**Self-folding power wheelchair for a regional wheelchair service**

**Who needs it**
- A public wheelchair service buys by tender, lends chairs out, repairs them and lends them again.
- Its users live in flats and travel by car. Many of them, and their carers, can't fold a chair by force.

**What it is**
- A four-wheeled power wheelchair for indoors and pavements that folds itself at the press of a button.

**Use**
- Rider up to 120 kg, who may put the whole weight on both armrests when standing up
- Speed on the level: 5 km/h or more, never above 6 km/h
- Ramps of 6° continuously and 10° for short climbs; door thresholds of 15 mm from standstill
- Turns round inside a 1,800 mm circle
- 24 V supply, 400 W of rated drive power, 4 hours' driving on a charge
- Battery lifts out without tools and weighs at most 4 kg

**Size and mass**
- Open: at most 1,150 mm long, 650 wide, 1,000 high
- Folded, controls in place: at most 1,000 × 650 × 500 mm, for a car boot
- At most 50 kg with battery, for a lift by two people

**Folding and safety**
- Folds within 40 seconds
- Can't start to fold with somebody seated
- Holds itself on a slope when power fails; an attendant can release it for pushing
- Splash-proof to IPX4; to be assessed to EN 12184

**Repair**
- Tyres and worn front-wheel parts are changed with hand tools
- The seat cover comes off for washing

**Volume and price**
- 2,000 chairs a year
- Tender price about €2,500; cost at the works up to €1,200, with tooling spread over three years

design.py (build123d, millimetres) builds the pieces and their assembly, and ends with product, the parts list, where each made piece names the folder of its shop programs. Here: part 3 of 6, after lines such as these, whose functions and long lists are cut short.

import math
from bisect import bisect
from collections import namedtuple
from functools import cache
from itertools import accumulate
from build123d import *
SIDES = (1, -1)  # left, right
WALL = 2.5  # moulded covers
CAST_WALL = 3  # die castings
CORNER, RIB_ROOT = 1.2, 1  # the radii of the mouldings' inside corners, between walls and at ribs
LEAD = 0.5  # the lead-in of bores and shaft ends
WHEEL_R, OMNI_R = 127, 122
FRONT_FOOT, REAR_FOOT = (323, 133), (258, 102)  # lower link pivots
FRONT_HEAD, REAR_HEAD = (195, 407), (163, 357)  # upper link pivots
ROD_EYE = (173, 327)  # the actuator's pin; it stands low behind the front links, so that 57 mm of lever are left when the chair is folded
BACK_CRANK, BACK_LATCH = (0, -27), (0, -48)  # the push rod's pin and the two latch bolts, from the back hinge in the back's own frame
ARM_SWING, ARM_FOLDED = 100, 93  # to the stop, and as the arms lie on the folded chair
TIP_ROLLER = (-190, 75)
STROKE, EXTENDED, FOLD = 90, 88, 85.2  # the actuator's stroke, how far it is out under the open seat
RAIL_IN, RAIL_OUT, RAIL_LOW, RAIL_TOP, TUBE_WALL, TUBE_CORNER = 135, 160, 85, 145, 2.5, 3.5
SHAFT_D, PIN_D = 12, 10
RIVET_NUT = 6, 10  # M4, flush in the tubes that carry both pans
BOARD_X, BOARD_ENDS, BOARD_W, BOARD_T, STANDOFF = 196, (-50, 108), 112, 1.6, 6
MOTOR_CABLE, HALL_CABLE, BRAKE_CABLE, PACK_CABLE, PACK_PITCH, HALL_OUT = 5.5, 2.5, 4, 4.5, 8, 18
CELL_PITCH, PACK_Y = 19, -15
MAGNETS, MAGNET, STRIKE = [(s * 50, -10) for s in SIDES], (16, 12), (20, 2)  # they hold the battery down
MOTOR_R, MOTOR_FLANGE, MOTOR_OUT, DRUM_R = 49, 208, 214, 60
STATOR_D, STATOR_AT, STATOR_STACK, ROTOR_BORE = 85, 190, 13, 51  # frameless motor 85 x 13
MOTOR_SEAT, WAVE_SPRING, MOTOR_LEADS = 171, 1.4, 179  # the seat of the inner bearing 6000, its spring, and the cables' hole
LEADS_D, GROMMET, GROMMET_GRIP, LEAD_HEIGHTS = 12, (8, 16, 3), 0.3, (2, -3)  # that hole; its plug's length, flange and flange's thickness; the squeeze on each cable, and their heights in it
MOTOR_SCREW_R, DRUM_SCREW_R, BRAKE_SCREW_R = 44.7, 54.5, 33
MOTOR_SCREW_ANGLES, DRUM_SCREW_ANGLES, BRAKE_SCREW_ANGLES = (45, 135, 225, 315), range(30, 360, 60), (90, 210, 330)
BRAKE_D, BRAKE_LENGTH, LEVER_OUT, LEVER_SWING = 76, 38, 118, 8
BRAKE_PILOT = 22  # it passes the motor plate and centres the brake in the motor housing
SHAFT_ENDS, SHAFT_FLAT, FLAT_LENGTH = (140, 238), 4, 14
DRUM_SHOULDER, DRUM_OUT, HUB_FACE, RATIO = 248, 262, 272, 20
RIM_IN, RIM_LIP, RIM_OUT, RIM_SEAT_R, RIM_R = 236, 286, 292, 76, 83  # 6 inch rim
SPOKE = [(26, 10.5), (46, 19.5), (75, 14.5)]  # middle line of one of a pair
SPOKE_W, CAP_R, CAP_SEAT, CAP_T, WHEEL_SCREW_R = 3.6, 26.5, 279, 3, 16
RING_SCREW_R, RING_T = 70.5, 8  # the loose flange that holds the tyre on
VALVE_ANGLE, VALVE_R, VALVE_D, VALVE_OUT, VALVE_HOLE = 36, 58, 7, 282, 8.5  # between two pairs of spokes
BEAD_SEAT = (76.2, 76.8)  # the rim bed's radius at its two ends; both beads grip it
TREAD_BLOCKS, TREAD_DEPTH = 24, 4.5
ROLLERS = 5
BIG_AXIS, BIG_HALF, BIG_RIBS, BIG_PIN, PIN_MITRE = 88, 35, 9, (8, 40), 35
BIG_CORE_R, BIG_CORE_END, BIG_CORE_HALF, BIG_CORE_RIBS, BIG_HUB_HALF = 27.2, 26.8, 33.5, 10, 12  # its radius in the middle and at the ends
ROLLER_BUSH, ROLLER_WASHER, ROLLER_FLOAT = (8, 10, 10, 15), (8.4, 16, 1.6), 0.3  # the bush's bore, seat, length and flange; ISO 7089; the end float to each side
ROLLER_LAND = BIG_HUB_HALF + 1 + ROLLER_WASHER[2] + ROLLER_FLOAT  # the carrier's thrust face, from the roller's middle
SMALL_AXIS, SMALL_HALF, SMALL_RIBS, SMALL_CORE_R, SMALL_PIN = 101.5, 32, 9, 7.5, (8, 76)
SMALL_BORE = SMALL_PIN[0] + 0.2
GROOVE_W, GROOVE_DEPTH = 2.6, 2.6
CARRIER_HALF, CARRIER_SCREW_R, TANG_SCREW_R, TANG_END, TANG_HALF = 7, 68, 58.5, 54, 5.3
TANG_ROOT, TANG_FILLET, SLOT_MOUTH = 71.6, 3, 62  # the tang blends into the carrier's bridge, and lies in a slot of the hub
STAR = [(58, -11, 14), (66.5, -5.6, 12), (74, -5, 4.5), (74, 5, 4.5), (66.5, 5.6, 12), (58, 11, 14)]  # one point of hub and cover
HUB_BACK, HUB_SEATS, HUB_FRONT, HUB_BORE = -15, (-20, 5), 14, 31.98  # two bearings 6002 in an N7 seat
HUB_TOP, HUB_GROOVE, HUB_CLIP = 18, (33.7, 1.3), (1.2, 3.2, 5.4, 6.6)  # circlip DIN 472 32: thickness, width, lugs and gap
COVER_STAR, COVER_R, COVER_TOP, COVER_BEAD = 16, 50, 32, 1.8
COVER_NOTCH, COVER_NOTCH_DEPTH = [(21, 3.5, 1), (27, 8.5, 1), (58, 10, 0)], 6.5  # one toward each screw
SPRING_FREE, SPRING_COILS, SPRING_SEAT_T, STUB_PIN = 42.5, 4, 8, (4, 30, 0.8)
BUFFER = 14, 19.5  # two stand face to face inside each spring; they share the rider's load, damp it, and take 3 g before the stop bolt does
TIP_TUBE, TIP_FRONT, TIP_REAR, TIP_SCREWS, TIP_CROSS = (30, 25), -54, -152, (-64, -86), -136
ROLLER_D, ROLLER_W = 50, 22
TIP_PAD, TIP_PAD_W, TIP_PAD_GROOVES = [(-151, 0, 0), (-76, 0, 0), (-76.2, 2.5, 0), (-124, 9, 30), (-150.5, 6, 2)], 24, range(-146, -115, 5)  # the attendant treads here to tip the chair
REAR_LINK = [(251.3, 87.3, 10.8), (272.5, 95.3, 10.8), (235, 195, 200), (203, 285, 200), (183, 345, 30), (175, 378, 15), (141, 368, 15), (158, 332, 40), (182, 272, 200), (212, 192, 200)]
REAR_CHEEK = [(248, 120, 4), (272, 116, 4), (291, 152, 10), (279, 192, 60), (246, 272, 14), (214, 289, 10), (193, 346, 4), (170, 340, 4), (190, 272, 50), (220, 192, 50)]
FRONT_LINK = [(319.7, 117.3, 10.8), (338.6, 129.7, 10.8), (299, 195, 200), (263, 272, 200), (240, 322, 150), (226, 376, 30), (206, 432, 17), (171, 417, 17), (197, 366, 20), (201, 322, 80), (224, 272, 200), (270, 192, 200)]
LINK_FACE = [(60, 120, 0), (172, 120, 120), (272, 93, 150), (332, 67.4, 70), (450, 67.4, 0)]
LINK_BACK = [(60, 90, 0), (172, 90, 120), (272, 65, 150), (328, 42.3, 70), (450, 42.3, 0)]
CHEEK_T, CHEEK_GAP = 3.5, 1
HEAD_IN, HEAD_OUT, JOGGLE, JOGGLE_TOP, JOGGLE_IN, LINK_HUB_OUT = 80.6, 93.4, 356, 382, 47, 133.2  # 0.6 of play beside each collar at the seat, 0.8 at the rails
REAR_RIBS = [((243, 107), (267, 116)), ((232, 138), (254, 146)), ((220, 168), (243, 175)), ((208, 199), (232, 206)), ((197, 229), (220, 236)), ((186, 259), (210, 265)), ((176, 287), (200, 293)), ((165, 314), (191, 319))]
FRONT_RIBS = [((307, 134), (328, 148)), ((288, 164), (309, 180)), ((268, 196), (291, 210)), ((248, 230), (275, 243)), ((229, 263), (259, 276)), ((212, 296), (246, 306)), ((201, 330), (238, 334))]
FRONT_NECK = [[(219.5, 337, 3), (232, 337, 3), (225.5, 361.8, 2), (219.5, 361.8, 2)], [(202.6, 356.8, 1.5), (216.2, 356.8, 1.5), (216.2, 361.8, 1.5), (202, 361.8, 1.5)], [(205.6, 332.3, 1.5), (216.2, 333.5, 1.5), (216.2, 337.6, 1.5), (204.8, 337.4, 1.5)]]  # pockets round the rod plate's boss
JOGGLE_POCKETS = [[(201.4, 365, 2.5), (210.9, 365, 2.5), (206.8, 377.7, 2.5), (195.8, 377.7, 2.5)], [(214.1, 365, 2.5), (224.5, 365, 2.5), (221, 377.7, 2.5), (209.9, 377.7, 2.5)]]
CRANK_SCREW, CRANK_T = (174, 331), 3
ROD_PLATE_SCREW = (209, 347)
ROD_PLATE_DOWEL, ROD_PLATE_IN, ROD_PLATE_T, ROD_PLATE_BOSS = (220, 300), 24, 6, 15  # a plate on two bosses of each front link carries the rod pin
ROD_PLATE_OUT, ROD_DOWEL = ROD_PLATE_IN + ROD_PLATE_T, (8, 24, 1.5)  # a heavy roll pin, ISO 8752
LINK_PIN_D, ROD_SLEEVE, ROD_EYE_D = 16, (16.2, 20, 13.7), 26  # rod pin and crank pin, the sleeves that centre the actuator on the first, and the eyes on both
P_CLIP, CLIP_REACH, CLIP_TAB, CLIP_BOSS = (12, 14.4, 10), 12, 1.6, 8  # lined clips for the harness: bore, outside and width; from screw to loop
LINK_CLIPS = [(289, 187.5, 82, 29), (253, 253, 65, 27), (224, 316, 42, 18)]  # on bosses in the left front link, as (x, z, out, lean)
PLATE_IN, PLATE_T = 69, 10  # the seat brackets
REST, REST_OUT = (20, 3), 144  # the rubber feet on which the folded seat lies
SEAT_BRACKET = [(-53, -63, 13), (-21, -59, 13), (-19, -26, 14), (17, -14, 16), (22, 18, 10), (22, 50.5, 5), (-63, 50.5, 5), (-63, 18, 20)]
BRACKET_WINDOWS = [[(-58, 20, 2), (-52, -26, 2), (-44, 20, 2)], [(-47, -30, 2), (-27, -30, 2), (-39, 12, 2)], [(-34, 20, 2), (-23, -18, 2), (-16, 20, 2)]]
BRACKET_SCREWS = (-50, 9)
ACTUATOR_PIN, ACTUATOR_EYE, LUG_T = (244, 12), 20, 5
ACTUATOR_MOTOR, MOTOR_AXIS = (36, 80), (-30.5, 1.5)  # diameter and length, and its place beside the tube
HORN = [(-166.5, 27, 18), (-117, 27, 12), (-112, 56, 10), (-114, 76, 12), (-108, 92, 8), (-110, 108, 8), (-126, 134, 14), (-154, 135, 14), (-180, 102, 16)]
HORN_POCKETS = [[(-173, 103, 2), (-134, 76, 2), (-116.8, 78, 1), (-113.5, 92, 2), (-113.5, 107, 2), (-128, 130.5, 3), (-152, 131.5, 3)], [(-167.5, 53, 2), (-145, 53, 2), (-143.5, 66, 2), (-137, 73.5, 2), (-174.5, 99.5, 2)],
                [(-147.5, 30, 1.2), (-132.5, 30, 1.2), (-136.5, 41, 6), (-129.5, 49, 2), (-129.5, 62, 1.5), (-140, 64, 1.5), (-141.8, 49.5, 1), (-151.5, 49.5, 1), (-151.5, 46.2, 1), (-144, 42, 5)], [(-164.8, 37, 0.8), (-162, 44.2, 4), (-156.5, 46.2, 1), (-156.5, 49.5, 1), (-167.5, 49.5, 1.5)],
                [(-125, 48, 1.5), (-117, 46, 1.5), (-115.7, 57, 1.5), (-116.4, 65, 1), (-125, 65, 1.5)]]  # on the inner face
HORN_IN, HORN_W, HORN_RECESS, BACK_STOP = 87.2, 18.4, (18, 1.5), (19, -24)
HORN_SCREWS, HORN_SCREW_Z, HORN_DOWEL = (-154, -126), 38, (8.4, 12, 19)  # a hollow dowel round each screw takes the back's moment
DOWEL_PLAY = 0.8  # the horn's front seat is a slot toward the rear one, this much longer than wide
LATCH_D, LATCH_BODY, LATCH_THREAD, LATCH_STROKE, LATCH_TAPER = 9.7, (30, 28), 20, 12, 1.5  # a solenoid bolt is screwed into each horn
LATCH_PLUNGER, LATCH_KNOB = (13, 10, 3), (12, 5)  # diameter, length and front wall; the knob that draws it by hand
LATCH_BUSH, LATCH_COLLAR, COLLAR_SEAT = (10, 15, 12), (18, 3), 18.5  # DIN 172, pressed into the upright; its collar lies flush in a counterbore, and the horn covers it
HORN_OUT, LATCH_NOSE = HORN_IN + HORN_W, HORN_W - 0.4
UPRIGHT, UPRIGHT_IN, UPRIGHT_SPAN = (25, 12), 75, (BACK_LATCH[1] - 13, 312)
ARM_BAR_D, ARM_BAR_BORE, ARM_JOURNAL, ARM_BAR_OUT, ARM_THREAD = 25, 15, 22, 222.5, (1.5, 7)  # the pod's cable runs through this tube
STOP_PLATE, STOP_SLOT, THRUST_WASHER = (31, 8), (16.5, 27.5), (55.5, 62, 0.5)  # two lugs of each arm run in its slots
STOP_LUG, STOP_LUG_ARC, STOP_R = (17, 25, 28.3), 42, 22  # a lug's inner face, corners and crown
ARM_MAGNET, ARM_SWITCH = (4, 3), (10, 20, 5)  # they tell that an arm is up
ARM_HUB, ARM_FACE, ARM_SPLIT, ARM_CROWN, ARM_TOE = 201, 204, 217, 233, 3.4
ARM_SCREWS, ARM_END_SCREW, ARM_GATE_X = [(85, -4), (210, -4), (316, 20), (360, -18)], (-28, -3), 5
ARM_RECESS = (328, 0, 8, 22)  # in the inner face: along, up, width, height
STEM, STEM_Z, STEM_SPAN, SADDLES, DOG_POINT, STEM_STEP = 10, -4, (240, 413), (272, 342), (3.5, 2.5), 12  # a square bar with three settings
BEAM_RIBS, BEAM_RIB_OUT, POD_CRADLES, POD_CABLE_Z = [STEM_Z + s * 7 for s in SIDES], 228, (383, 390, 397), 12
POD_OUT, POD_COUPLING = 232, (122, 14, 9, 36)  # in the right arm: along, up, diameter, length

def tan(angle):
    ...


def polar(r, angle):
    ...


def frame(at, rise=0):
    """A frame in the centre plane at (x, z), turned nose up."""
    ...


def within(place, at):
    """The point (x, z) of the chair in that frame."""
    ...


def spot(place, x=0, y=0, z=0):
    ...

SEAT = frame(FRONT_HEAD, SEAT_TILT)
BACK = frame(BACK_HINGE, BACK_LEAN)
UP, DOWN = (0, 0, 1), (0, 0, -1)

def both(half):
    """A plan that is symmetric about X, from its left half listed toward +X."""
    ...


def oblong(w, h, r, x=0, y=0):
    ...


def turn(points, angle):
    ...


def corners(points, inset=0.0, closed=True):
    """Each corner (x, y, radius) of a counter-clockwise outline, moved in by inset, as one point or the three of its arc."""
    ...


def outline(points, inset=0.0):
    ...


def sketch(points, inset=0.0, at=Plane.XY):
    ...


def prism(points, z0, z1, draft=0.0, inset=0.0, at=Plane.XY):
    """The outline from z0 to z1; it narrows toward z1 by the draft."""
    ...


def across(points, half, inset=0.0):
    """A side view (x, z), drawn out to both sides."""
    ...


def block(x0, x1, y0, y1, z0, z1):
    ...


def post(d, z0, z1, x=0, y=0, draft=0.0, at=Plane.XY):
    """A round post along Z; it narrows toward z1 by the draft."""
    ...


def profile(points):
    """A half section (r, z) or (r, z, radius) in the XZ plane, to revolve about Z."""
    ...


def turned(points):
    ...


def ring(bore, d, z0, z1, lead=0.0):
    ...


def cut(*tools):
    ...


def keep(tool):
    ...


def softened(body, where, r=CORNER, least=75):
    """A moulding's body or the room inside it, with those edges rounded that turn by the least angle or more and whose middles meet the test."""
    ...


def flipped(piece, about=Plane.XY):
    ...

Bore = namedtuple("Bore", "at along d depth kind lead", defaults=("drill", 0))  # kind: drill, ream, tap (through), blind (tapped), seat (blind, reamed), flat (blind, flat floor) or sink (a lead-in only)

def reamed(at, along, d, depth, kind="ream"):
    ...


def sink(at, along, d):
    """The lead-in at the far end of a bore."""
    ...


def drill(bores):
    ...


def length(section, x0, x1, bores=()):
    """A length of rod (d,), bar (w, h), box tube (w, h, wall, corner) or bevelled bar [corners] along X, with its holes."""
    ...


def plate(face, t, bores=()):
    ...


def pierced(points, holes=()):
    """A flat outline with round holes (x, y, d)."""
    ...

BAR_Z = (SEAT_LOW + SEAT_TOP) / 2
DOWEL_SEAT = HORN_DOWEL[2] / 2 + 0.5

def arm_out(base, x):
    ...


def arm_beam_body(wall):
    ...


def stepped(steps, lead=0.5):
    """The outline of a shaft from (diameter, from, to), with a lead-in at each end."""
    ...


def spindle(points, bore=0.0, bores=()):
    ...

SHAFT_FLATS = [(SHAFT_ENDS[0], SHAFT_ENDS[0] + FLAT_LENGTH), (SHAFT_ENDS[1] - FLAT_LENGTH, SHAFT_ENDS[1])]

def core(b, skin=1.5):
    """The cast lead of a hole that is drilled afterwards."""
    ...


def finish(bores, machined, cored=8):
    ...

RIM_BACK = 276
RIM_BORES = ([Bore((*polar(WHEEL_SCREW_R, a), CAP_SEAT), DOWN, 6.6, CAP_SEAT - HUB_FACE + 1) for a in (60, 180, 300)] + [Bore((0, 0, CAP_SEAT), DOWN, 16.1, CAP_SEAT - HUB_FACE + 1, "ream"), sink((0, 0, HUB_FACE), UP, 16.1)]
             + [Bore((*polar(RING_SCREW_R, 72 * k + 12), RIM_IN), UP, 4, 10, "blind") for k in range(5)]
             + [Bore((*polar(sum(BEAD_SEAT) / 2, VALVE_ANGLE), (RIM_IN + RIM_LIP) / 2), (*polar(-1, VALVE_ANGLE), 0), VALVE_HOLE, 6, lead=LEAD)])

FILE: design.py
def make_rim(machined=True):
    line = [(*p, 0) for p in SPOKE]
    spoke = [(p.X, p.Y, 0) for w in (-1, 1) for p, in corners(line, w * (SPOKE_W / 2 + 0.5), closed=False)[::-w]]
    pair = [spoke, [(x, -y, r) for x, y, r in spoke[::-1]]]
    with BuildPart() as part:
        add([prism(turn(s, 72 * k), RIM_BACK, RIM_OUT, 2) for s in pair for k in range(5)])
        keep(turned([(CAP_R + 1.5, RIM_BACK), (RIM_SEAT_R - 2, RIM_BACK), (RIM_SEAT_R - 2, RIM_LIP + 1), (RIM_SEAT_R + 2, RIM_OUT - 0.5), (46, RIM_OUT - 0.5), (CAP_R + 1.5, RIM_LIP - 2)]))
        revolve(profile([(0, HUB_FACE), (CAP_R + 3.8, HUB_FACE), (CAP_R + 4, RIM_BACK), (CAP_R + 3.4, RIM_LIP - 1), (CAP_R + 0.7, RIM_LIP - 1), (CAP_R + 0.3, CAP_SEAT), (0, CAP_SEAT)]), Axis.Z)
        revolve(profile([(RIM_SEAT_R - 2.8, RIM_IN), (BEAD_SEAT[0], RIM_IN), (BEAD_SEAT[1], RIM_LIP, 1), (RIM_R, RIM_LIP), (RIM_R - 0.4, RIM_OUT, 1.5), (RIM_SEAT_R + 1, RIM_OUT), (RIM_SEAT_R - 3.6, RIM_LIP + 1), (RIM_SEAT_R - 4.2, RIM_BACK)]), Axis.Z)
        add([prism(turn([(RING_SCREW_R - 3.7, -3.5, 3), (74, -3.5, 0), (74, 3.5, 0), (RING_SCREW_R - 3.7, 3.5, 3)], 72 * k + 12), RIM_IN, RIM_BACK + 0.2, -0.7) for k in range(5)])  # for the ring that closes the rim
        if machined:
            drill(RIM_BORES)
    return part.part


def star():
    return [p for k in range(ROLLERS) for p in turn(STAR, 72 * k + 36)]


CARRIER_SCREWS, TANG_SCREWS = ([polar(r, 72 * k + 36) for k in range(ROLLERS)] for r in (CARRIER_SCREW_R, TANG_SCREW_R))
HUB_BORES = [Bore((*p, -CARRIER_HALF), DOWN, 4, -CARRIER_HALF - HUB_BACK + 1, "tap") for p in CARRIER_SCREWS + TANG_SCREWS]


def make_omni_hub(machined=True):
    """Its bearings lie between a shoulder and a circlip, with a spacer between their outer rings"""
    stock, back = 0 if machined else 0.2, HUB_SEATS[0] - 2
    with BuildPart() as part:
        add(prism(star(), HUB_BACK, CARRIER_HALF - 0.5, 1.2))
        cut(*[prism(turn(both([(12, 6.5, 0), (42.5, 28.5, 3), (50, 23, 3)]), 72 * k), CARRIER_HALF, HUB_BACK + CAST_WALL, 2) for k in range(ROLLERS)])
        slot = both([(TANG_END, TANG_HALF + 0.1, 0), (SLOT_MOUTH, TANG_HALF + 0.1, 0), (SLOT_MOUTH, 14, 0), (84, 14, 0)])
        cut(*[prism(turn(slot, 72 * k + 36), -CARRIER_HALF, CARRIER_HALF, -2) for k in range(ROLLERS)])
        add([post(40, HUB_TOP, HUB_BACK + 1, draft=-1.2), post(42, HUB_BACK + 1, back, draft=2.5)])
        revolve(profile([(0, back), (13.5, back), (13.5, HUB_SEATS[0] + stock), (HUB_BORE / 2 - 6 * stock, HUB_SEATS[0] + stock), (HUB_BORE / 2 - stock, HUB_TOP), (0, HUB_TOP)]), Axis.Z, mode=Mode.SUBTRACT)
        if machined:
            cut(post(HUB_GROOVE[0], HUB_FRONT, HUB_FRONT + HUB_GROOVE[1]))
            drill([*HUB_BORES, sink((0, 0, HUB_TOP), DOWN, HUB_BORE)])
    return part.part

def omni_cover_body(wall):
    with BuildPart() as part:
        revolve(profile([(0, COVER_STAR - 4), (COVER_R - wall, COVER_STAR - 4), (COVER_R - 1 - wall, COVER_TOP - 8 - wall / 2, 2), (30, COVER_TOP - wall, 20), (0, COVER_TOP - wall)]), Axis.Z)
        cut(*[prism(turn(both(COVER_NOTCH), 72 * k + 36), COVER_TOP - COVER_NOTCH_DEPTH - wall, COVER_TOP + 1, -20, -wall) for k in range(ROLLERS)])
        add(prism(star(), CARRIER_HALF - bool(wall), COVER_STAR - wall, 2, wall) & post(2 * (90 if not wall else CARRIER_SCREW_R - 4.6), 0, 30, draft=2))
        if not wall:
            add(post(2 * (COVER_R + COVER_BEAD), COVER_STAR, COVER_STAR + COVER_BEAD, draft=15))
    return part.part


def make_omni_cover():
    with BuildPart() as part:
        add(omni_cover_body(0))
        cut(omni_cover_body(WALL))
        cut(*[post(4.4, 0, 20, *p) for p in CARRIER_SCREWS])
    return part.part


EAR_IN, EAR_OUT, CARRIER_BACK = SMALL_HALF + 0.4, 38.4, 73.6
LAND_AT = Vector(polar(BIG_AXIS, 36)) + Vector(polar(ROLLER_LAND, -54))  # where a large roller's axis meets the plane of its thrust face
CARRIER_PARTING = LAND_AT.X - (LAND_AT.Y - EAR_OUT) / tan(36)
CARRIER_BORES = [Bore((SMALL_AXIS, s * EAR_OUT, 0), (0, -s, 0), SMALL_PIN[0], EAR_OUT - EAR_IN + 1, "ream", 0.8) for s in SIDES] + [Bore((r, 0, CARRIER_HALF), DOWN, 4.5, 2 * CARRIER_HALF + 1) for r in (CARRIER_SCREW_R, TANG_SCREW_R)]


def big_place(s):
    """A large roller's middle beside a carrier that lies on X; Z is the roller's axis."""
    return Rot(0, 0, s * 36) * Pos(BIG_AXIS, 0, 0) * Rot(90, 0, 0)


def pin_pockets():
    """Each is a trough round the end of a large pin; its floor is the pin's mitre, and leaves the ear's root whole."""
    r, end = BIG_PIN[0] / 2 + 0.05, BIG_PIN[1] / 2 + 0.03
    trough = prism(both([(-20, r + 1.5, 0), (r + 0.05, r - 0.2, r - 0.05)]), 2, 30)
    pocket = big_place(1) * (trough & across([(-21, 0, 0), (9, 0, 0), (9, end + 9 * tan(PIN_MITRE), 0), (-21, end - 21 * tan(PIN_MITRE), 0)], 9))
    return [pocket, pocket.mirror(Plane.XZ)]


def make_large_pin():
    """Its mitred ends lie flat on the carriers to each side, which take the roller's load as a wedge"""
    d, long = BIG_PIN
    with BuildPart() as part:
        add(length((d,), -long, long))
        for s in SIDES:
            split(bisect_by=Plane((s * long / 2, 0, 0), z_dir=(s, -tan(PIN_MITRE), 0)), keep=Keep.BOTTOM)
    return part.part


def make_roller_carrier(machined=True):
    """It is drawn along X, and a slide cores the tang's two holes. Its pockets come down over the pins of the large rollers, whose thrust washers lie on the lands beside them."""
    land = [(CARRIER_BACK, LAND_AT.Y - (LAND_AT.X - CARRIER_BACK) * tan(36), 0), (CARRIER_PARTING, EAR_OUT, 0)]
    half = [(TANG_END, TANG_HALF - 0.3, 0), (TANG_ROOT, TANG_HALF, TANG_FILLET), (CARRIER_BACK, 26, 0), *land, (SMALL_AXIS + 6.6, EAR_OUT - 0.4, 1), (SMALL_AXIS + 6.6, EAR_IN + 0.3, 0), (84.4, EAR_IN, 1), (83.2, 27, 0), (80, 15, 0)]
    edge = [(x, -y, r) for x, y, r in half] + half[::-1]
    flanks = [(50, -CARRIER_HALF + 0.25, 0), (CARRIER_PARTING, -CARRIER_HALF, 0), (SMALL_AXIS + 7, 0.6 - CARRIER_HALF, 5.5), (SMALL_AXIS + 7, CARRIER_HALF - 0.6, 5.5), (CARRIER_PARTING, CARRIER_HALF, 0), (50, CARRIER_HALF - 0.25, 0)]
    with BuildPart() as part:
        extrude(sketch(edge), CARRIER_HALF + 1, both=True)
        keep(across(flanks, 50))
        cut(*pin_pockets(), post(4.6, 81, 75, draft=3, at=Plane.YZ), *[post(4.6, 72, CARRIER_PARTING, s * 29.5, draft=3, at=Plane.YZ) for s in SIDES])
        finish(CARRIER_BORES, machined, cored=4)
    return part.part


def tread_line(axis, half, ribs):
    """A roller's ribbed outside: it follows the wheel's circle."""
    r = lambda z: math.sqrt(OMNI_R ** 2 - z * z) - axis
    pitch = 2 * (half - 2) / ribs
    grooves = [-half + 2 + pitch * k for k in range(1, ribs)]
    line = [(r(half), -half, 0.8)]
    for z in grooves:
        a, b = z - GROOVE_W / 2, z + GROOVE_W / 2
        line += [(r(a), a, 1), (r(z) - GROOVE_DEPTH, a + 0.5, 0), (r(z) - GROOVE_DEPTH, b - 0.5, 0), (r(b), b, 1)]
    return line + [(r(half), half, 0.8)]


def make_large_tread():
    mouth = [(BIG_CORE_END, BIG_HALF), (BIG_CORE_END, BIG_CORE_HALF)]
    with BuildPart() as part:
        revolve(profile([*tread_line(BIG_AXIS, BIG_HALF, BIG_RIBS), *mouth, (BIG_CORE_R, 0), *[(r, -z) for r, z in mouth[::-1]]]), Axis.Z)
    return part.part


def core_bore(d, half):
    return Bore((0, 0, half), DOWN, d, 2 * half + 1, "ream")


def core_line(d, half, reamed):
    """A core's bore from top to bottom; as moulded it narrows toward the middle."""
    r = d / 2
    return [(r, half), (r, -half)] if reamed else [(r - 0.1, half), (r - 0.1 - half * tan(0.7), 0), (r - 0.1, -half)]


def make_large_core(reamed=True):
    """A ribbed cup to each side backs the tread out to its ends; the small rollers nest in the cups"""
    end, hub, mouth = BIG_CORE_HALF, BIG_HUB_HALF, BIG_CORE_END - 1.7
    half = [(BIG_CORE_END, end), (mouth + 0.7, end), (10.7, hub - 0.5), (7.6, hub - 0.5), (7.5, hub)]
    pitch, rib = 360 / BIG_CORE_RIBS, oblong(28, 2, 0, 14)
    cup = turned([(7.9, 1.5), (BIG_CORE_R - WALL, 1.5), (mouth, end), (7.3, end)]) & prism([(0, 0, 0), (30, 0, 0), (*polar(30, pitch), 0)], 0, end)
    pocket = softened(cup.cut(*[prism(turn(rib, a), 0, end + 1, 0.55) for a in (0, pitch)]), lambda p: p.Z < end - 1, RIB_ROOT)
    with BuildPart() as part:
        revolve(profile([(r, -z) for r, z in half[::-1]] + [(BIG_CORE_R, 0)] + half + core_line(ROLLER_BUSH[1], hub, reamed)), Axis.Z)
        with PolarLocations(0, BIG_CORE_RIBS):
            cut(pocket, pocket.mirror(Plane.XY))
    return part.part


def make_small_tread():
    half = SMALL_HALF - 0.7
    end = SMALL_CORE_R - 0.6 * half / SMALL_HALF
    with BuildPart() as part:
        revolve(profile([(end, -half), *tread_line(SMALL_AXIS, half, SMALL_RIBS), (end, half), (SMALL_CORE_R, 0)]), Axis.Z)
    return part.part


def make_small_core(reamed=True):
    with BuildPart() as part:
        revolve(profile([(SMALL_CORE_R - 0.6, -SMALL_HALF), (SMALL_CORE_R, 0), (SMALL_CORE_R - 0.6, SMALL_HALF), *core_line(SMALL_BORE, SMALL_HALF, reamed)]), Axis.Z)
    return part.part


def both_ways(points, half, draft, inset=0.0):
    """An outline drawn to both sides of the parting."""
    return Solid.make_loft([Plane.XY.offset(z) * outline(points, inset + abs(z) * tan(draft)) for z in (-half, 0, half)], ruled=True)


FORK_BORES = [Bore((0, -TIP_TUBE[0] / 2, 0), (0, 1, 0), 6.2, TIP_TUBE[0] + 1), Bore((TIP_CROSS - TIP_ROLLER[0], -13, 0), (0, 1, 0), 5, 27, "tap")]


def make_tip_fork(machined=True):
    w, tang, shoulder = TIP_TUBE[0] / 2, TIP_TUBE[0] / 2 - TUBE_WALL - 0.1, TIP_REAR - TIP_ROLLER[0]
    high = TIP_TUBE[1] / 2 - TUBE_WALL - 0.3
    half = [(-13, ROLLER_W / 2 + 0.3, 0), (29, ROLLER_W / 2 + 0.3, 2), (29, 0, 0)]
    plan = [(-13, -w, 0), (shoulder, -w, 1), (shoulder, -tang, 0), (shoulder + 30, -tang, 2), (shoulder + 30, tang, 2), (shoulder, tang, 0), (shoulder, w, 1), (-13, w, 0), *half[:2], *[(x, -y, r) for x, y, r in half[1::-1]]]
    with BuildPart() as part:
        add(both_ways(plan, 13, 1.5))
        keep(across([(-11, -11, 10), (shoulder - 1, -12.4, 0), (shoulder - 1, -high, 0), (80, -high, 0), (80, high, 0), (shoulder - 1, high, 0), (shoulder - 1, 12.4, 0), (-11, 11, 10)], 20))
        cut(*[prism(oblong(32.5, 18, 2, shoulder + 10.5), s * 13, s * 3.5, 3) for s in SIDES])
        if machined:
            drill(FORK_BORES)
    return part.part


def under(curve, shift=0.0):
    """All that lies inboard of a link's face."""
    return prism([(curve[0][0], 0, 0), (curve[-1][0], 0, 0), *[(z, out + shift, r) for z, out, r in curve[::-1]]], 100, 380, at=Plane.YZ)


def lattice(points, stations, crossed):
    """The pockets between a link's ribs, which run from wall to wall near these stations."""
    inner, cells = outline(points, 2.2), []
    stations = [[tuple(inner.closest_points(Vertex(*p, 0))[0])[:2] for p in pair] for pair in stations]
    for k, ((a, b), (d, c)) in enumerate(zip(stations, stations[1:])):
        m = tuple(sum(v) / 4 for v in zip(a, b, c, d))
        cells += [(a, b, m), (b, c, m), (c, d, m), (d, a, m)] if crossed else [(a, b, c), (a, c, d)] if k % 2 else [(a, b, d), (b, c, d)]
    out = []
    for cell in cells:
        z = sum(p[1] for p in cell) / 3
        back = next(o0 + (o1 - o0) * (z - z0) / (z1 - z0) for (z0, o0, _), (z1, o1, _) in zip(LINK_BACK, LINK_BACK[1:]) if z0 <= z <= z1)
        deep = 19.5 if crossed and len(out) in (1, 3) else 34  # the two narrow pockets at the foot are shallower
        out.append(prism([(*p, 2.8) for p in cell], back - 9, back + deep, 1.4, 1.3 if crossed else 0.7))
    return out


def head_room(points, beyond, head, back, toward, *bosses):
    """The hollow of a link's head beyond a line; ribs tie the pivot's boss to its walls."""
    (a, b), z0, z1 = beyond, back - 1, back + 30
    angle = math.degrees(math.atan2(head[1] - toward[1], head[0] - toward[0]))
    ribs = [Pos(*head) * prism(turn(rib, angle), z1, z0, 1.2) for rib in (oblong(160, 3.6, 0), oblong(3.6, 60, 0))]
    room = prism(points, z0, z1, 1.4, 3.1) & prism([(*a, 0), (*b, 0), (b[0], 450, 0), (a[0], 450, 0)], z0, z1, 1.4)
    return room.cut(*ribs, *[post(d, z0, z1, *p, -1.4) for p, d in ((head, 17), *bosses)])


def link_walls(points, inset=0.0):
    return prism(points, 136, 30, 1.1, inset - 1.2)


FRONT_FACE = [(z, out - CHEEK_T - CHEEK_GAP, r) for z, out, r in LINK_FACE[:-1]]
FRONT_FACE += [(JOGGLE, FRONT_FACE[-1][1], 5), (JOGGLE + 12, HEAD_OUT, 5), (450, HEAD_OUT, 0)]
FRONT_BACK = [*LINK_BACK[:-1], (JOGGLE + 5, LINK_BACK[-1][1], 3), (JOGGLE + 10, JOGGLE_IN, 3), (JOGGLE_TOP - 1.2, JOGGLE_IN, 2), (JOGGLE_TOP, HEAD_IN, 3), (450, HEAD_IN, 0)]
foot_bores = lambda at: [reamed((*at, LINK_HUB_OUT), DOWN, 14, LINK_HUB_OUT - LINK_BACK[0][1] + 1), sink((*at, LINK_BACK[0][1]), UP, 14)]
REAR_BORES = [*foot_bores(REAR_FOOT), reamed((*REAR_HEAD, LINK_FACE[-1][1]), DOWN, 12, LINK_FACE[-1][1] - LINK_BACK[-1][1] + 1), Bore((*CRANK_SCREW, LINK_BACK[-1][1]), UP, 6, 18, "blind")]
FRONT_BORES = [*foot_bores(FRONT_FOOT), reamed((*FRONT_HEAD, HEAD_IN), UP, 12, HEAD_OUT - HEAD_IN + 1),
               Bore((*ROD_PLATE_SCREW, ROD_PLATE_OUT), UP, 6.4, FRONT_FACE[-3][1] - ROD_PLATE_OUT + 1), Bore((*ROD_PLATE_DOWEL, ROD_PLATE_OUT), UP, ROD_DOWEL[0], 20, lead=LEAD)]


def link_hub(at):
    return post(22, LINK_HUB_OUT, 112, *at, -1.2)


@cache
def make_right_rear_link(machined=True):
    with BuildPart() as part:
        add(link_walls(REAR_LINK) - under(LINK_BACK))
        add(link_walls(REAR_CHEEK) - under(LINK_FACE, -CHEEK_T))
        keep(under(LINK_FACE))
        add([link_hub(REAR_FOOT), post(10.6, LINK_BACK[-1][1], LINK_BACK[-1][1] + 4, *CRANK_SCREW, -1.4)])
        room = under(LINK_FACE, -CHEEK_T - 0.3)
        cut(*[cell & room for cell in lattice(REAR_LINK, REAR_RIBS, False)])
        cut(*(head_room(REAR_LINK, ((130, 310), (210, 324)), REAR_HEAD, LINK_BACK[-1][1], CRANK_SCREW, (CRANK_SCREW, 10)) & room).solids())
        finish(REAR_BORES, machined, 6)
    return part.part


@cache
def make_right_front_link(machined=True):
    with BuildPart() as part:
        add(link_walls(FRONT_LINK) - under(FRONT_BACK))
        keep(under(FRONT_FACE))
        add(link_hub(FRONT_FOOT))
        room = under(FRONT_FACE, -CAST_WALL)
        cut(*[cell & room for cell in lattice(FRONT_LINK, FRONT_RIBS, True)], *[prism(cell, 40, FRONT_FACE[-3][1] - CAST_WALL, 1.4) for cell in FRONT_NECK])
        cut(*[prism(cell, 40, HEAD_OUT, 0.9, -0.4) & room.moved(Pos(0, 3.4, 0)) for cell in JOGGLE_POCKETS])
        cut(*(head_room(FRONT_LINK, ((150, JOGGLE_TOP + 1.5), (250, JOGGLE_TOP + 1.5)), FRONT_HEAD, HEAD_IN, (212, 370)) & block(150, 250, JOGGLE, 450, 0, HEAD_OUT - CAST_WALL)).solids())
        add([post(ROD_PLATE_BOSS, ROD_PLATE_OUT, HEAD_OUT, *p, -1.2) & under(FRONT_FACE, -1) & link_walls(FRONT_LINK, 0.2) for p in (ROD_PLATE_SCREW, ROD_PLATE_DOWEL)])
        cut(post(ROD_DOWEL[0] - 0.5, ROD_PLATE_OUT - 1, LINK_HUB_OUT, *ROD_PLATE_DOWEL, 0.8) & room)
        finish(FRONT_BORES, machined, 6)
    return part.part


def make_left_rear_link(machined=True):
    return flipped(make_right_rear_link(machined))


CLIP_BORES = [Bore((x, z, out), UP, 3.6, 14) for x, z, out, _ in LINK_CLIPS]


def make_left_front_link(machined=True):
    with BuildPart() as part:
        add(make_right_front_link(machined))
        add([post(CLIP_BOSS, out, LINK_HUB_OUT, x, z, -1.4) & under(FRONT_FACE, -1) for x, z, out, _ in LINK_CLIPS])  # for the harness's clips
        finish(CLIP_BORES, machined)
    return flipped(part.part)


def windows(shapes, half, floor):
    return [prism(points, s * (half + 0.5), s * floor, 4, -0.4) for points in shapes for s in SIDES]


BRACKET_PIVOTS = [(0, 0), within(SEAT, REAR_HEAD)]
BRACKET_BORES = [b for p in BRACKET_PIVOTS for b in (reamed((*p, PLATE_T / 2), DOWN, PIN_D, PLATE_T + 1), sink((*p, -PLATE_T / 2), UP, PIN_D))] + [Bore((x, BAR_Z, PLATE_T / 2), DOWN, 8.4, PLATE_T + 1) for x in BRACKET_SCREWS]


def make_seat_bracket(machined=True):
    with BuildPart() as part:
        add(both_ways(SEAT_BRACKET, PLATE_T / 2 - 0.8, 2.5))
        add([post(15, 0, s * PLATE_T / 2, *b.at[:2], 3) for b in BRACKET_BORES if b.kind != "sink" for s in SIDES])
        cut(*windows([*BRACKET_WINDOWS, oblong(38, 20, 3, -20.5, 36)], PLATE_T / 2 - 0.8, 1.25))
        finish(BRACKET_BORES, machined)
    return part.part


HORN_PIVOT, HORN_STOP, HORN_LATCH = (within(SEAT, spot(BACK, x, 0, z)[::2]) for x, z in ((0, 0), BACK_STOP, BACK_LATCH))
HORN_SEATS = [reamed((x, HORN_SCREW_Z, -HORN_W / 2), UP, HORN_DOWEL[1], DOWEL_SEAT, "seat") for x in HORN_SCREWS]
HORN_BORES = [reamed((*HORN_PIVOT, -HORN_W / 2), UP, 12, HORN_W - HORN_RECESS[1] + 1), Bore((*HORN_STOP, HORN_W / 2), DOWN, 8, HORN_W + 1, "tap"), Bore((*HORN_LATCH, HORN_W / 2), DOWN, LATCH_THREAD, HORN_W + 1, "tap"),
              HORN_SEATS[0], *[Bore((x, HORN_SCREW_Z, HORN_W / 2), DOWN, 8.4, HORN_W - DOWEL_SEAT + 1) for x in HORN_SCREWS]]


def dowel_slot():
    (x, y, mouth), wide = HORN_SEATS[1].at, HORN_DOWEL[1]
    with BuildPart() as slot:
        for depth, more in ((-0.5, LEAD + 0.5), (LEAD, 0), (DOWEL_SEAT, 0)):
            with BuildSketch(Plane((x, y, mouth + depth))):
                SlotCenterToCenter(DOWEL_PLAY, wide + 2 * more)
        loft(ruled=True)
    return slot.part


@cache
def make_right_horn(machined=True):
    half, slot = HORN_W / 2, dowel_slot()
    bosses = [post(d, half, -half - 1, *p, 2) for p, d in ((HORN_PIVOT, 21), (HORN_STOP, 16), (HORN_LATCH, 29))]
    rib = lambda to, w, at=HORN_PIVOT: Pos(*at) * prism(turn(oblong(math.dist(to, at), w, 0, math.dist(to, at) / 2), math.degrees(math.atan2(to[1] - at[1], to[0] - at[0]))), half, -half - 1, 2)
    ribs = [rib(HORN_LATCH, 8), rib(HORN_STOP, 7.5, (-137, 121)), rib((-168, 126), 4.5), rib((-137, 140), 4.5)]
    with BuildPart() as part:
        add(both_ways(HORN, half, 2))
        rooms = [room for pocket in HORN_POCKETS for room in prism(pocket, -half, half - CAST_WALL, 2).cut(*bosses, *ribs).solids()]
        cut(*rooms, post(HORN_RECESS[0], half - HORN_RECESS[1], half + 1, *HORN_PIVOT, -3))
        finish(HORN_BORES, machined)
        cut(slot if machined else core(HORN_SEATS[1]))
    return part.part


def make_left_horn(machined=True):
    return flipped(make_right_horn(machined))


STOP_LUGS = [a - ARM_SWING / 2 for a in (0, 180)]  # the second carries the magnet
LUG_TIP, MAGNET_HOLES = ARM_HUB - STOP_PLATE[1], [polar(STOP_R, a) for a in STOP_LUGS]
DISC_SPRING, ARM_SHIM, ARM_BUSH = (45, 22.4, 1.75, 2.5), (22.2, 32, 1), (22.05, 25.06, 10)  # DIN 2093 B 45: outside, bore, thickness, fitted height (3.05 free)
ARM_WASHER, ARM_NUT = (22.3, 46, 3), (27, 4.5)
ARM_SEAT = ARM_HUB + ARM_BUSH[2]
ARM_WASHER_OUT = ARM_SEAT + ARM_SHIM[2] + DISC_SPRING[3]
STUD_AT = (SADDLES[1], -33.4, POD_OUT)
BEAM_BORES = [reamed((0, 0, ARM_HUB), UP, 25, ARM_SEAT - ARM_HUB + 1), Bore((*ARM_END_SCREW, ARM_HUB), UP, 2.8, 17), Bore(STUD_AT, (0, 1, 0), 5, 27, "tap")]


def beam_rib(y):
    """A rib along the arm, which rises into the cover; it bears a push from the side."""
    x0, x1 = ARM_WASHER[1] / 2 + 2, SADDLES[1] + 2
    level = lambda z: Plane((0, 0, z), (1, 0, tan(ARM_TOE)), (-tan(ARM_TOE), 0, 1))
    return Solid.make_loft([level(ARM_FACE + 1) * outline(oblong(x1 - x0 + 4, 3.3, 0, (x0 + x1) / 2, y)), level(BEAM_RIB_OUT) * outline(oblong(x1 - x0 - 2, 2.3, 0, (x0 + x1) / 2 + 1.5, y))], ruled=True)


@cache
def arm_beam(machined, port):
    """The arm's inner half carries it. With port, its end is open for the pod's stem and cable."""
    slot = lambda x0, x1, y, d, r: Plane.YZ * prism([(y - d / 2, POD_OUT - d / 2, r), (y + d / 2, POD_OUT - d / 2, r), (y + d / 2 + 0.5, POD_OUT + 25, 0), (y - d / 2 - 0.5, POD_OUT + 25, 0)], x0, x1)
    (inner, corner, crown), flank = STOP_LUG, tan(STOP_LUG_ARC / 2)
    lug = [(inner, -inner * flank, 1.5), (corner, -corner * flank, 1.5), (crown, 0, 20), (corner, corner * flank, 1.5), (inner, inner * flank, 1.5)]
    with BuildPart() as part:
        add(arm_beam_body(0))
        add(post(68, ARM_HUB, ARM_FACE + 3.5, draft=-4))
        solid = [prism(oblong(11, 13, 0, x, y), 260, 195, -0.7) if y == STEM_Z else post(11.5, 260, 195, x, y, -0.7) for x, y in ARM_SCREWS] + [prism(oblong(10, 6.5, 3, ARM_END_SCREW[0] - 1.8, ARM_END_SCREW[1]), 225, 195, -1.5), post(32, ARM_SEAT, 195, draft=-1.5)]
        solid += [post(66.5, 225, 195, draft=-1.5) - post(62, 225, 195, draft=1.5), *[prism(oblong(22, 3, 0, 18, y), ARM_SEAT - 0.6, 195, -1.5) for y in BEAM_RIBS]]
        solid += [prism(oblong(w, 90, 0, x), 195, 245, 1) for x, w in zip(SADDLES, (5, 9.5))] + [prism(oblong(4.5, 90, 0, 160), 195, arm_out(ARM_FACE, 160) + 7, 1.5)]
        cut(arm_beam_body(CAST_WALL).cut(*solid))  # bosses, ribs and saddles
        add([*map(beam_rib, BEAM_RIBS), *[prism(turn(lug, a), ARM_HUB + 0.5, LUG_TIP, 1) for a in STOP_LUGS]])
        for x, y in ARM_SCREWS:
            cut(post(7, arm_out(ARM_SPLIT, x) - 3, 195, x, y, -2), post(3.9, 195, 250, x, y))
        x, y, w, h = ARM_RECESS
        cut(prism(oblong(w, h, w / 2 - 0.2, x, y), arm_out(ARM_FACE, x) - 1, arm_out(ARM_FACE, x) + 1, 10))
        cut(*[post(ARM_MAGNET[0] + 0.06, LUG_TIP, ARM_SEAT, *p, -1) for p in MAGNET_HOLES])
        cut(slot(SADDLES[0] - 6, 401 if port else SADDLES[1] + 6, STEM_Z, STEM + 0.15, 0.4), slot(SADDLES[0] - 6, 371 if port else SADDLES[0] + 6, POD_CABLE_Z, 7, 3))
        if machined:
            drill(BEAM_BORES)
        else:
            cut(post(24.5, ARM_SEAT, ARM_HUB + CAST_WALL, draft=1.5))  # the sprue stands on the web that is left
    return part.part


def make_right_arm_beam(machined=True):
    return arm_beam(machined, True)


def make_left_arm_beam(machined=True):
    return flipped(arm_beam(machined, False))


def make_motor_grommet():
    """A tapered plug with a tight hole for each cable; the housing squeezes it onto them"""
    long, flange, t = GROMMET
    with BuildPart() as part:
        revolve(profile([(0, -long), (LEADS_D / 2 - 0.3, -long), (LEADS_D / 2 + 0.15, 1 - long), (LEADS_D / 2 + 0.3, 0), (flange / 2, 0), (flange / 2 - 0.2, t, 1), (0, t)]), Axis.Z)
        cut(*[post(d - GROMMET_GRIP, -long, t, 0, z) for d, z in zip((MOTOR_CABLE, HALL_CABLE), LEAD_HEIGHTS)])
    return part.part

def make_tip_pad():
    (x0, *_), (x1, *_), *_ = TIP_PAD
    with BuildPart() as part:
        add(across(TIP_PAD, TIP_PAD_W))
        keep(prism(oblong(x1 - x0, TIP_PAD_W, 3, (x0 + x1) / 2), 0, 10, 8))
        cut(*[prism(oblong(1.6, 40, 0, x), 5.5, 10, -10) for x in TIP_PAD_GROOVES])
    return part.part


def make_lever_grip():
    with BuildPart() as part:
        add(prism(oblong(19, 7.6, 2), 0, 46, 0.6))
        cut(prism(oblong(10.04, 3.04, 0), 0, 30))
    return part.part


# ---------------------------------------------------------------- standard parts

BUTTON = {3: (5.7, 1.65), 4: (7.6, 2.2), 5: (9.5, 2.75), 6: (10.5, 3.3), 8: (14, 4.4)}  # ISO 7380
SOCKET = {4: (7, 4), 5: (8.5, 5), 6: (10, 6), 8: (13, 8)}  # ISO 4762
KEY_AF = {3: 2, 4: 2.5, 5: 3, 6: 4, 8: 5}
NYLOC = {6: (10, 7), 8: (13, 9.2)}  # ISO 7040
MAGNET_THREAD = Bore((0, 0, 0), UP, 4, 7, "blind")


def hexagon(af, z0, z1):
    return prism([(*polar(af / math.sqrt(3), 60 * k), 0) for k in range(6)], z0, z1)


@cache
def make_button_screw(d, long):
    head, high = BUTTON[d]
    with BuildPart() as part:
        revolve(profile([(0, -long), (d / 2, -long), (d / 2, 0), (head / 2, 0), (head / 2, high * 0.2), (head * 0.34, high * 0.85), (head * 0.24, high), (0, high)]), Axis.Z)
        cut(hexagon(KEY_AF[d], high * 0.35, high))
    return part.part


def make_flanged_screw(d, long):
    """ISO 7380-2"""
    with BuildPart() as part:
        add([make_button_screw(d, long), post(2.27 * d, 0, 0.19 * d)])
    return part.part


@cache
def make_socket_screw(d, long):
    head, high = SOCKET[d]
    with BuildPart() as part:
        revolve(profile([(0, -long), (d / 2, -long), (d / 2, 0), (head / 2, 0), (head / 2, high), (0, high)]), Axis.Z)
        cut(hexagon(KEY_AF[d] + (1 if d > 4 else 0.5), high * 0.45, high))
    return part.part


@cache
def make_tapping_screw(d, long):
    head, high = 1.9 * d, 0.83 * d
    with BuildPart() as part:
        revolve(profile([(0, -long), (0.1 * d, -long), (d / 2, 0.8 * d - long), (d / 2, 0), (head / 2, 0), (head / 2, high * 0.58), (head * 0.325, high), (0, high)]), Axis.Z)
        cut(block(-d / 2, d / 2, -0.4, 0.4, high / 2, high), block(-0.4, 0.4, -d / 2, d / 2, high / 2, high))
    return part.part


@cache
def make_shoulder_screw(long, head=(16, 7)):
    """ISO 7379, shoulder 10, M8; or the same with a wide, low head."""
    r, high = head[0] / 2, head[1]
    with BuildPart() as part:
        revolve(profile([(0, -long - 13), (4, -long - 13), (4, -long), (4.6, -long), (4.98, 0.4 - long), (4.98, 0), (r, 0), (r, high - 0.6), (r - 0.6, high), (0, high)]), Axis.Z)
        cut(hexagon(5, high - 4, high))
    return part.part


@cache
def make_lock_nut(d):
    af, high = NYLOC[d]
    with BuildPart() as part:
        add([hexagon(af, 0, high * 0.74), post(af * 0.93, 0, high)])
        cut(post(d, 0, high))
    return part.part


@cache
def make_ring(bore, d, high):
    """Washers, spacers, plain bushes and the rings of ball bearings."""
    return spindle([(d / 2, 0), (d / 2, high)], bore)


@cache
def make_motor_bearing(outer):
    """A ring of a deep-groove ball bearing 6000; the balls and their cage are a bead on the outer ring"""
    with BuildPart() as part:
        add(make_ring(15.7, 26, 8) if outer else make_ring(10, 15.1, 8))
        with Locations((0, 0, 4)):
            Torus(9, 2.4 if outer else 2.45, mode=Mode.ADD if outer else Mode.SUBTRACT)
    return part.part


@cache
def make_flanged_bush(bore, long):
    r = bore / 2
    with BuildPart() as part:
        revolve(profile([(r + 0.6, -1), (r + 4, -1), (r + 4, 0), (r + 1, 0), (r + 1, long - 1.6), (r + 0.7, long - 1), (r + 0.3, long - 1), (r + 0.025, long - 1.4), (r + 0.025, -0.4)]), Axis.Z)
    return part.part


@cache
def make_sleeve(bore, d, long):
    """Wrapped bushes and hollow dowels, with their lead-ins."""
    with BuildPart() as part:
        add(ring(bore, d, 0, long, LEAD))
        drill([sink((0, 0, z), along, bore)._replace(lead=0.3) for z, along in ((0, UP), (long, DOWN))])
    return part.part


def make_latch_bush():
    (bore, d, long), (collar, high) = LATCH_BUSH, LATCH_COLLAR
    r = (d + 0.02) / 2  # ground to n6
    leads = [sink((0, 0, z), along, bore)._replace(lead=0.3) for z, along in ((0, UP), (long, DOWN))]
    return spindle([(collar / 2, 0), (collar / 2, high), (r, high), (r, long - LEAD), (r - LEAD, long)], bore, leads)


def make_roller_bush():
    bore, d, long, flange = ROLLER_BUSH
    return spindle([(d / 2 - 0.45, 1 - long), (d / 2, 1.8 - long), (d / 2, 0), (flange / 2, 0), (flange / 2, 1)], bore + 0.05)


def make_hub_clip():
    """DIN 472, as it sits in its groove"""
    r, (t, wide, lug, gap) = HUB_GROOVE[0] / 2, HUB_CLIP
    with BuildPart() as part:
        with BuildSketch():
            Circle(r)
            with Locations((0, -0.2 * wide)):
                Circle(r - 0.8 * wide, mode=Mode.SUBTRACT)
            with Locations((0, -r)):
                Rectangle(gap + 10, 2 * lug + 2)
                Rectangle(gap, 2 * r, mode=Mode.SUBTRACT)
            Circle(r, mode=Mode.INTERSECT)
            with Locations(*[(s * (gap / 2 + 2.5), lug - r - 1.3) for s in SIDES]):
                Circle(1.25, mode=Mode.SUBTRACT)
        extrude(amount=t)
    return part.part


def make_buffer():
    """It stands on z = 0, with its stud below."""
    d, long = BUFFER
    return spindle([(4, -SPRING_SEAT_T), (4, 0), (d / 2, 0), (d / 2, long - 1), (d / 2 - 1, long)])


def make_arm_nut():
    with BuildPart() as part:
        add(hexagon(ARM_NUT[0], 0, ARM_NUT[1]))
        cut(post(ARM_JOURNAL, 0, ARM_NUT[1]))
    return part.part


@cache
def make_dowel(d, long):
    return spindle(stepped([(d, 0, long)], 0.4))


@cache
def make_roll_pin(d, long, wall):
    """ISO 8752, as fitted"""
    with BuildPart() as part:
        add(spindle(stepped([(d, 0, long)], wall / 2), d - 2 * wall))
        cut(block(0, d, -0.06 * d, 0.06 * d, 0, long))
    return part.part


@cache
def make_rivet_nut():
    """Its flush head and the bulge that sets it are left out"""
    return make_ring(4, *RIVET_NUT)


def make_pot_magnet():
    d, high = MAGNET
    return spindle([(4, 0), (4, high - 4.5), (d / 2, high - 4.5), (d / 2, high)], 0, [MAGNET_THREAD])


@cache
def make_disc(d, high):
    return spindle([(d / 2, 0), (d / 2, high)])


def make_foot():
    return spindle([(REST[0] / 2 - 1, -REST[1]), (REST[0] / 2, 0)])


def make_disc_spring():
    d, bore, t, high = DISC_SPRING
    with BuildPart() as part:
        revolve(profile([(bore / 2, 0), (d / 2, high - t), (d / 2, high), (bore / 2, t)]), Axis.Z)
    return part.part


def make_standoff():
    with BuildPart() as part:
        add(post(4.2, 0, STANDOFF))
        cut(post(3, 0, STANDOFF))
    return part.part


def clamp_height(bore):
    return 3.5 + bore / 2


@cache
def make_cable_clamp(bore):
    high, half = clamp_height(bore), bore / 2 + 1.2
    with BuildPart() as part:
        add([block(-7, 7, -6, 6, 0, 1.5), block(-3, 3, -half, half, 1.5, high + half)])
        cut(post(bore, -4, 4, 0, high, at=Plane.YZ))
    return part.part


def make_p_clip():
    """Its screw stands on Z, and the cables run along Y; band and lining as one piece"""
    bore, d, wide = P_CLIP
    with BuildPart() as part:
        add([prism(oblong(CLIP_REACH + 5, wide, 2, (CLIP_REACH - 5) / 2), 0, CLIP_TAB), post(d, -wide / 2, wide / 2, CLIP_REACH, d / 2 + 0.1, at=Plane.XZ)])
        cut(post(bore, -wide, wide, CLIP_REACH, d / 2 + 0.1, at=Plane.XZ), post(4.5, 0, CLIP_TAB))
    return part.part


def make_thumb_screw():
    d, long = DOG_POINT
    return spindle([(d / 2, -25 - long), (d / 2, -25), (2.5, -25), (2.5, 0), (5.5, 0), (5.5, 7), (5, 7.5)])


# ---------------------------------------------------------------- bought units, by their outsides

TYRE_INSIDE = [(RIM_SEAT_R + 0.1, 19, 0), (RIM_R + 4, 21, 0), (101, 29.5, 16), (114, 18, 12)]


def make_inner_tube():
    """With its bent valve."""
    half = [(BEAD_SEAT[1] - 0.2, *TYRE_INSIDE[0][1:]), *TYRE_INSIDE[1:]]
    section = [*[(r, -z, round_) for r, z, round_ in half], (118.5, 0, 30), *half[::-1]]
    with BuildPart() as part:
        revolve(Plane.XZ * Face(outline(section, 0.1), [outline(section, 1.1)]), Axis.Z)
        add([Rot(0, 0, VALVE_ANGLE) * stem for stem in (post(VALVE_D - 1, VALVE_R, RIM_SEAT_R - 5, at=Plane.YZ), post(VALVE_HOLE - 0.5, RIM_SEAT_R - 6, BEAD_SEAT[1] + 0.5, at=Plane.YZ), post(VALVE_D, -VALVE_D / 2, VALVE_OUT - (RIM_IN + RIM_LIP) / 2, VALVE_R))])
    return part.part


def make_tyre():
    carcass, inside = [(RIM_SEAT_R + 0.1, 25), (RIM_R + 1, 25), (RIM_R + 2, 30.5, 3), (101, 34, 20), (117.5, 22, 16)], TYRE_INSIDE
    other = lambda line: [(r, -z, *rest) for r, z, *rest in line]
    middle = [(119.5, 1.2), (WHEEL_R, 1.2), (WHEEL_R - 2, 13.5), (117, 13.5)]
    shoulder = [(116.5, 16), (WHEEL_R - 2.8, 16), (WHEEL_R - 7.5, 25), (110, 33.5), (107, 29.5)]
    step = 360 / TREAD_BLOCKS
    with BuildPart() as part:
        revolve(profile([*other(carcass), (WHEEL_R - TREAD_DEPTH + 1, 0, 40), *carcass[::-1], *inside, (118.5, 0, 30), *other(inside)[::-1]]), Axis.Z)
        lugs = [(middle, 0), (other(middle), 0.5), (shoulder, 0.5), (other(shoulder), 0)]
        add([Solid.revolve(profile(lug), step * 0.72, Axis.Z).rotate(Axis.Z, step * (k + shift)) for lug, shift in lugs for k in range(TREAD_BLOCKS)])
    return part.part


def make_stator():
    z0, z1 = STATOR_AT, STATOR_AT + STATOR_STACK
    with BuildPart() as part:
        add(ring(63, STATOR_D, z0, z1))
        add([Rot(0, 0, 20 * k) * prism(oblong(7, 10, 2.5, 36), z0 - 5.5, z1 + 5.5) for k in range(18)])
    return part.part


def make_rotor():
    return spindle([(30.9, STATOR_AT), (30.9, STATOR_AT + STATOR_STACK)], ROTOR_BORE)


def flatted(z0, z1):
    return post(10.04, z0, z1) - block(-6, 6, SHAFT_FLAT + 0.03, 6, z0, z1)


def make_reducer_case():
    with BuildPart() as part:
        revolve(profile([(13, MOTOR_OUT), (39, MOTOR_OUT), (39, MOTOR_OUT - 3), (STATOR_D / 2 - 0.5, MOTOR_OUT - 3), (STATOR_D / 2, MOTOR_OUT - 2.5), (STATOR_D / 2, MOTOR_OUT), (DRUM_R, MOTOR_OUT), (DRUM_R, DRUM_SHOULDER, 1), (47, DRUM_SHOULDER, 2), (45, DRUM_OUT, 3), (28.1, DRUM_OUT), (28.1, DRUM_SHOULDER), (40.2, DRUM_SHOULDER - 2), (40.2, MOTOR_OUT + 10), (11, MOTOR_OUT + 10), (11, MOTOR_OUT + 8), (13, MOTOR_OUT + 8)]), Axis.Z)
        cut(*[post(5.5, MOTOR_OUT, DRUM_SHOULDER, *polar(DRUM_SCREW_R, a)) for a in DRUM_SCREW_ANGLES])
    return part.part


def make_reducer_sun():
    with BuildPart() as part:
        add(post(16, MOTOR_OUT + 10.2, SHAFT_ENDS[1]))
        cut(flatted(MOTOR_OUT, SHAFT_ENDS[1]))
    return part.part


OUTPUT_BORES = [Bore((*polar(WHEEL_SCREW_R, a), HUB_FACE), DOWN, 6, 16, "blind") for a in (60, 180, 300)]


def make_reducer_output():
    """The planet carrier with its planets and the wheel's hub."""
    with BuildPart() as part:
        revolve(profile([(0, SHAFT_ENDS[1] + 0.5), (40, SHAFT_ENDS[1] + 0.5), (40, DRUM_SHOULDER - 2.1), (28, DRUM_SHOULDER - 0.1), (28, HUB_FACE), (8, HUB_FACE), (8, HUB_FACE + 4), (7.5, HUB_FACE + 4.5), (0, HUB_FACE + 4.5)]), Axis.Z)
        add([post(31.6, MOTOR_OUT + 10.2, SHAFT_ENDS[1] + 1, *polar(24, a)) for a in (0, 120, 240)])
        drill(OUTPUT_BORES)
    return part.part


BRAKE_IN = RAIL_OUT - BRAKE_LENGTH


def make_brake():
    z, pilot_r, tip = SHAFT_FLATS[0], BRAKE_PILOT / 2 - 0.015, MOTOR_SEAT - 0.2
    with BuildPart() as part:
        revolve(profile([(0, LEVER_OUT - 5), (9, LEVER_OUT - 5), (9, LEVER_OUT - 3.1), (6, LEVER_OUT - 3.1), (6, LEVER_OUT + 0.1), (12, LEVER_OUT + 0.1), (12, BRAKE_IN), (BRAKE_D / 2, BRAKE_IN, 1), (BRAKE_D / 2, RAIL_OUT),
                         (pilot_r, RAIL_OUT), (pilot_r, tip - LEAD), (pilot_r - LEAD, tip), (9.3, tip),
                         (9.3, z[1] + 0.1), (28.3, z[1] + 0.1), (28.3, z[1] - 5.6), (9.3, z[1] - 5.6), (9.3, z[0] - 1), (0, z[0] - 1)]), Axis.Z)
        cut(*[post(4.8, BRAKE_IN, RAIL_OUT, *polar(BRAKE_SCREW_R, a)) for a in BRAKE_SCREW_ANGLES])
    return part.part


def make_brake_disc():
    z0, z1 = SHAFT_FLATS[0]
    with BuildPart() as part:
        add([post(18, z0, z1), post(56, z1 - 5.5, z1)])
        cut(flatted(z0, z1))
    return part.part


LEVER_Z, LEVER_END = 74 - WHEEL_R, -119


def make_brake_lever():
    line = [(LEVER_END, LEVER_Z - 5, 0), (-12, LEVER_Z - 5, 14), (14, 11, 10), (-11, 14, 10), (-24, LEVER_Z + 5, 8), (LEVER_END, LEVER_Z + 5, 0)]
    return plate(Plane.XY.offset(-1.5) * pierced(line, [(0, 0, 12.1)]), 3)


def make_tip_roller():
    with BuildPart() as part:
        w = ROLLER_W / 2
        revolve(profile([(4.05, -w), (7, -w), (7, 1.5 - w), (16, 1.5 - w), (17, -w), (ROLLER_D / 2, -w, 7), (ROLLER_D / 2, w, 7), (17, w), (16, w - 1.5), (7, w - 1.5), (7, w), (4.05, w)]), Axis.Z)
    return part.part


ACTUATOR_AT = spot(SEAT, ACTUATOR_PIN[0], 0, ACTUATOR_PIN[1])[::2]
ACTUATOR_LENGTH = math.dist(ACTUATOR_AT, ROD_EYE)
ACTUATOR = frame(ACTUATOR_AT, math.degrees(math.atan2(ACTUATOR_AT[1] - ROD_EYE[1], ACTUATOR_AT[0] - ROD_EYE[0])))
ACTUATOR_TUBE, ROD_HOME = ACTUATOR_LENGTH - EXTENDED - ROD_EYE_D / 2 - 1, 54  # from the eye under the seat to the tube's mouth and to its floor


def make_actuator():
    d, long = ACTUATOR_MOTOR
    with BuildPart() as part:
        add(across(oblong(36, 20, 9.5, -8), ACTUATOR_EYE / 2 - 0.2))
        add(prism(oblong(69, d + 2, d / 2, -15, MOTOR_AXIS[1]), -52, -22, at=Plane.YZ))
        add([post(27, -ACTUATOR_TUBE, -50, at=Plane.YZ), post(d, -50 - long, -50, *MOTOR_AXIS, at=Plane.YZ), post(20, -56 - long, -50 - long, *MOTOR_AXIS, at=Plane.YZ)])
        cut(post(PIN_D + 0.05, -20, 20, at=Plane.XZ), post(18.1, -ACTUATOR_TUBE, -ROD_HOME, at=Plane.YZ))
    return part.part


def make_actuator_rod():
    with BuildPart() as part:
        add([post(18, -ACTUATOR_LENGTH, -ROD_HOME - EXTENDED, at=Plane.YZ), post(ROD_EYE_D, -ACTUATOR_EYE / 2, ACTUATOR_EYE / 2, -ACTUATOR_LENGTH, at=Plane.XZ)])
        cut(post(LINK_PIN_D + 0.06, -20, 20, -ACTUATOR_LENGTH, at=Plane.XZ))
    return part.part


def make_latch_coil():
    """Its hardened nose stands on z = 0 and guides the bolt; an open spanner 27 takes the flats at its tail; the plunger's travel ends in it both ways."""
    (d, long), (plunger, high, front) = LATCH_BODY, LATCH_PLUNGER
    with BuildPart() as part:
        add([post(d, -long, 0), post(LATCH_THREAD, 0, LATCH_NOSE)])
        cut(post(LATCH_D + 0.05, -front, HORN_W), post(plunger + 0.1, -front - high - LATCH_STROKE, -front), post(4.2, -long, -front), *[block(s * 13.5, s * d, -d, d, -long, 8 - long) for s in SIDES])
    return part.part


def make_latch_bolt():
    (plunger, high, front), (knob, thick), tail, tip = LATCH_PLUNGER, LATCH_KNOB, -LATCH_BODY[1] - 3, HORN_OUT - UPRIGHT_IN
    shaft = stepped([(knob, tail - thick, tail), (4, tail, -front - high), (plunger, -front - high, -front), (LATCH_D, -front, tip)])
    return spindle([*shaft[:-2], (LATCH_D / 2, tip - LATCH_TAPER), (LATCH_D / 2 - 1, tip)])


def make_cell_pack():
    size = 7 * CELL_PITCH + 2
    with BuildPart() as part:
        add([prism(oblong(size, size, 10), z, z + 8) for z in (0, 60)])
        with Locations((0, 0, 34)), GridLocations(CELL_PITCH, CELL_PITCH, 7, 7):
            Cylinder(9.15, 65)
    return part.part


def make_pack_guard():
    with BuildPart() as part:
        add([block(-50, 50, -25, 25, 0, 1.6), block(-36, 36, -22, 22, 1.6, 8)])
    return part.part


def make_blade_plug():
    with BuildPart() as part:
        add(prism(oblong(36, 20, 3), 0, 20))
        cut(prism(oblong(24.2, 10.2, 1), 0, 12))
    return part.part
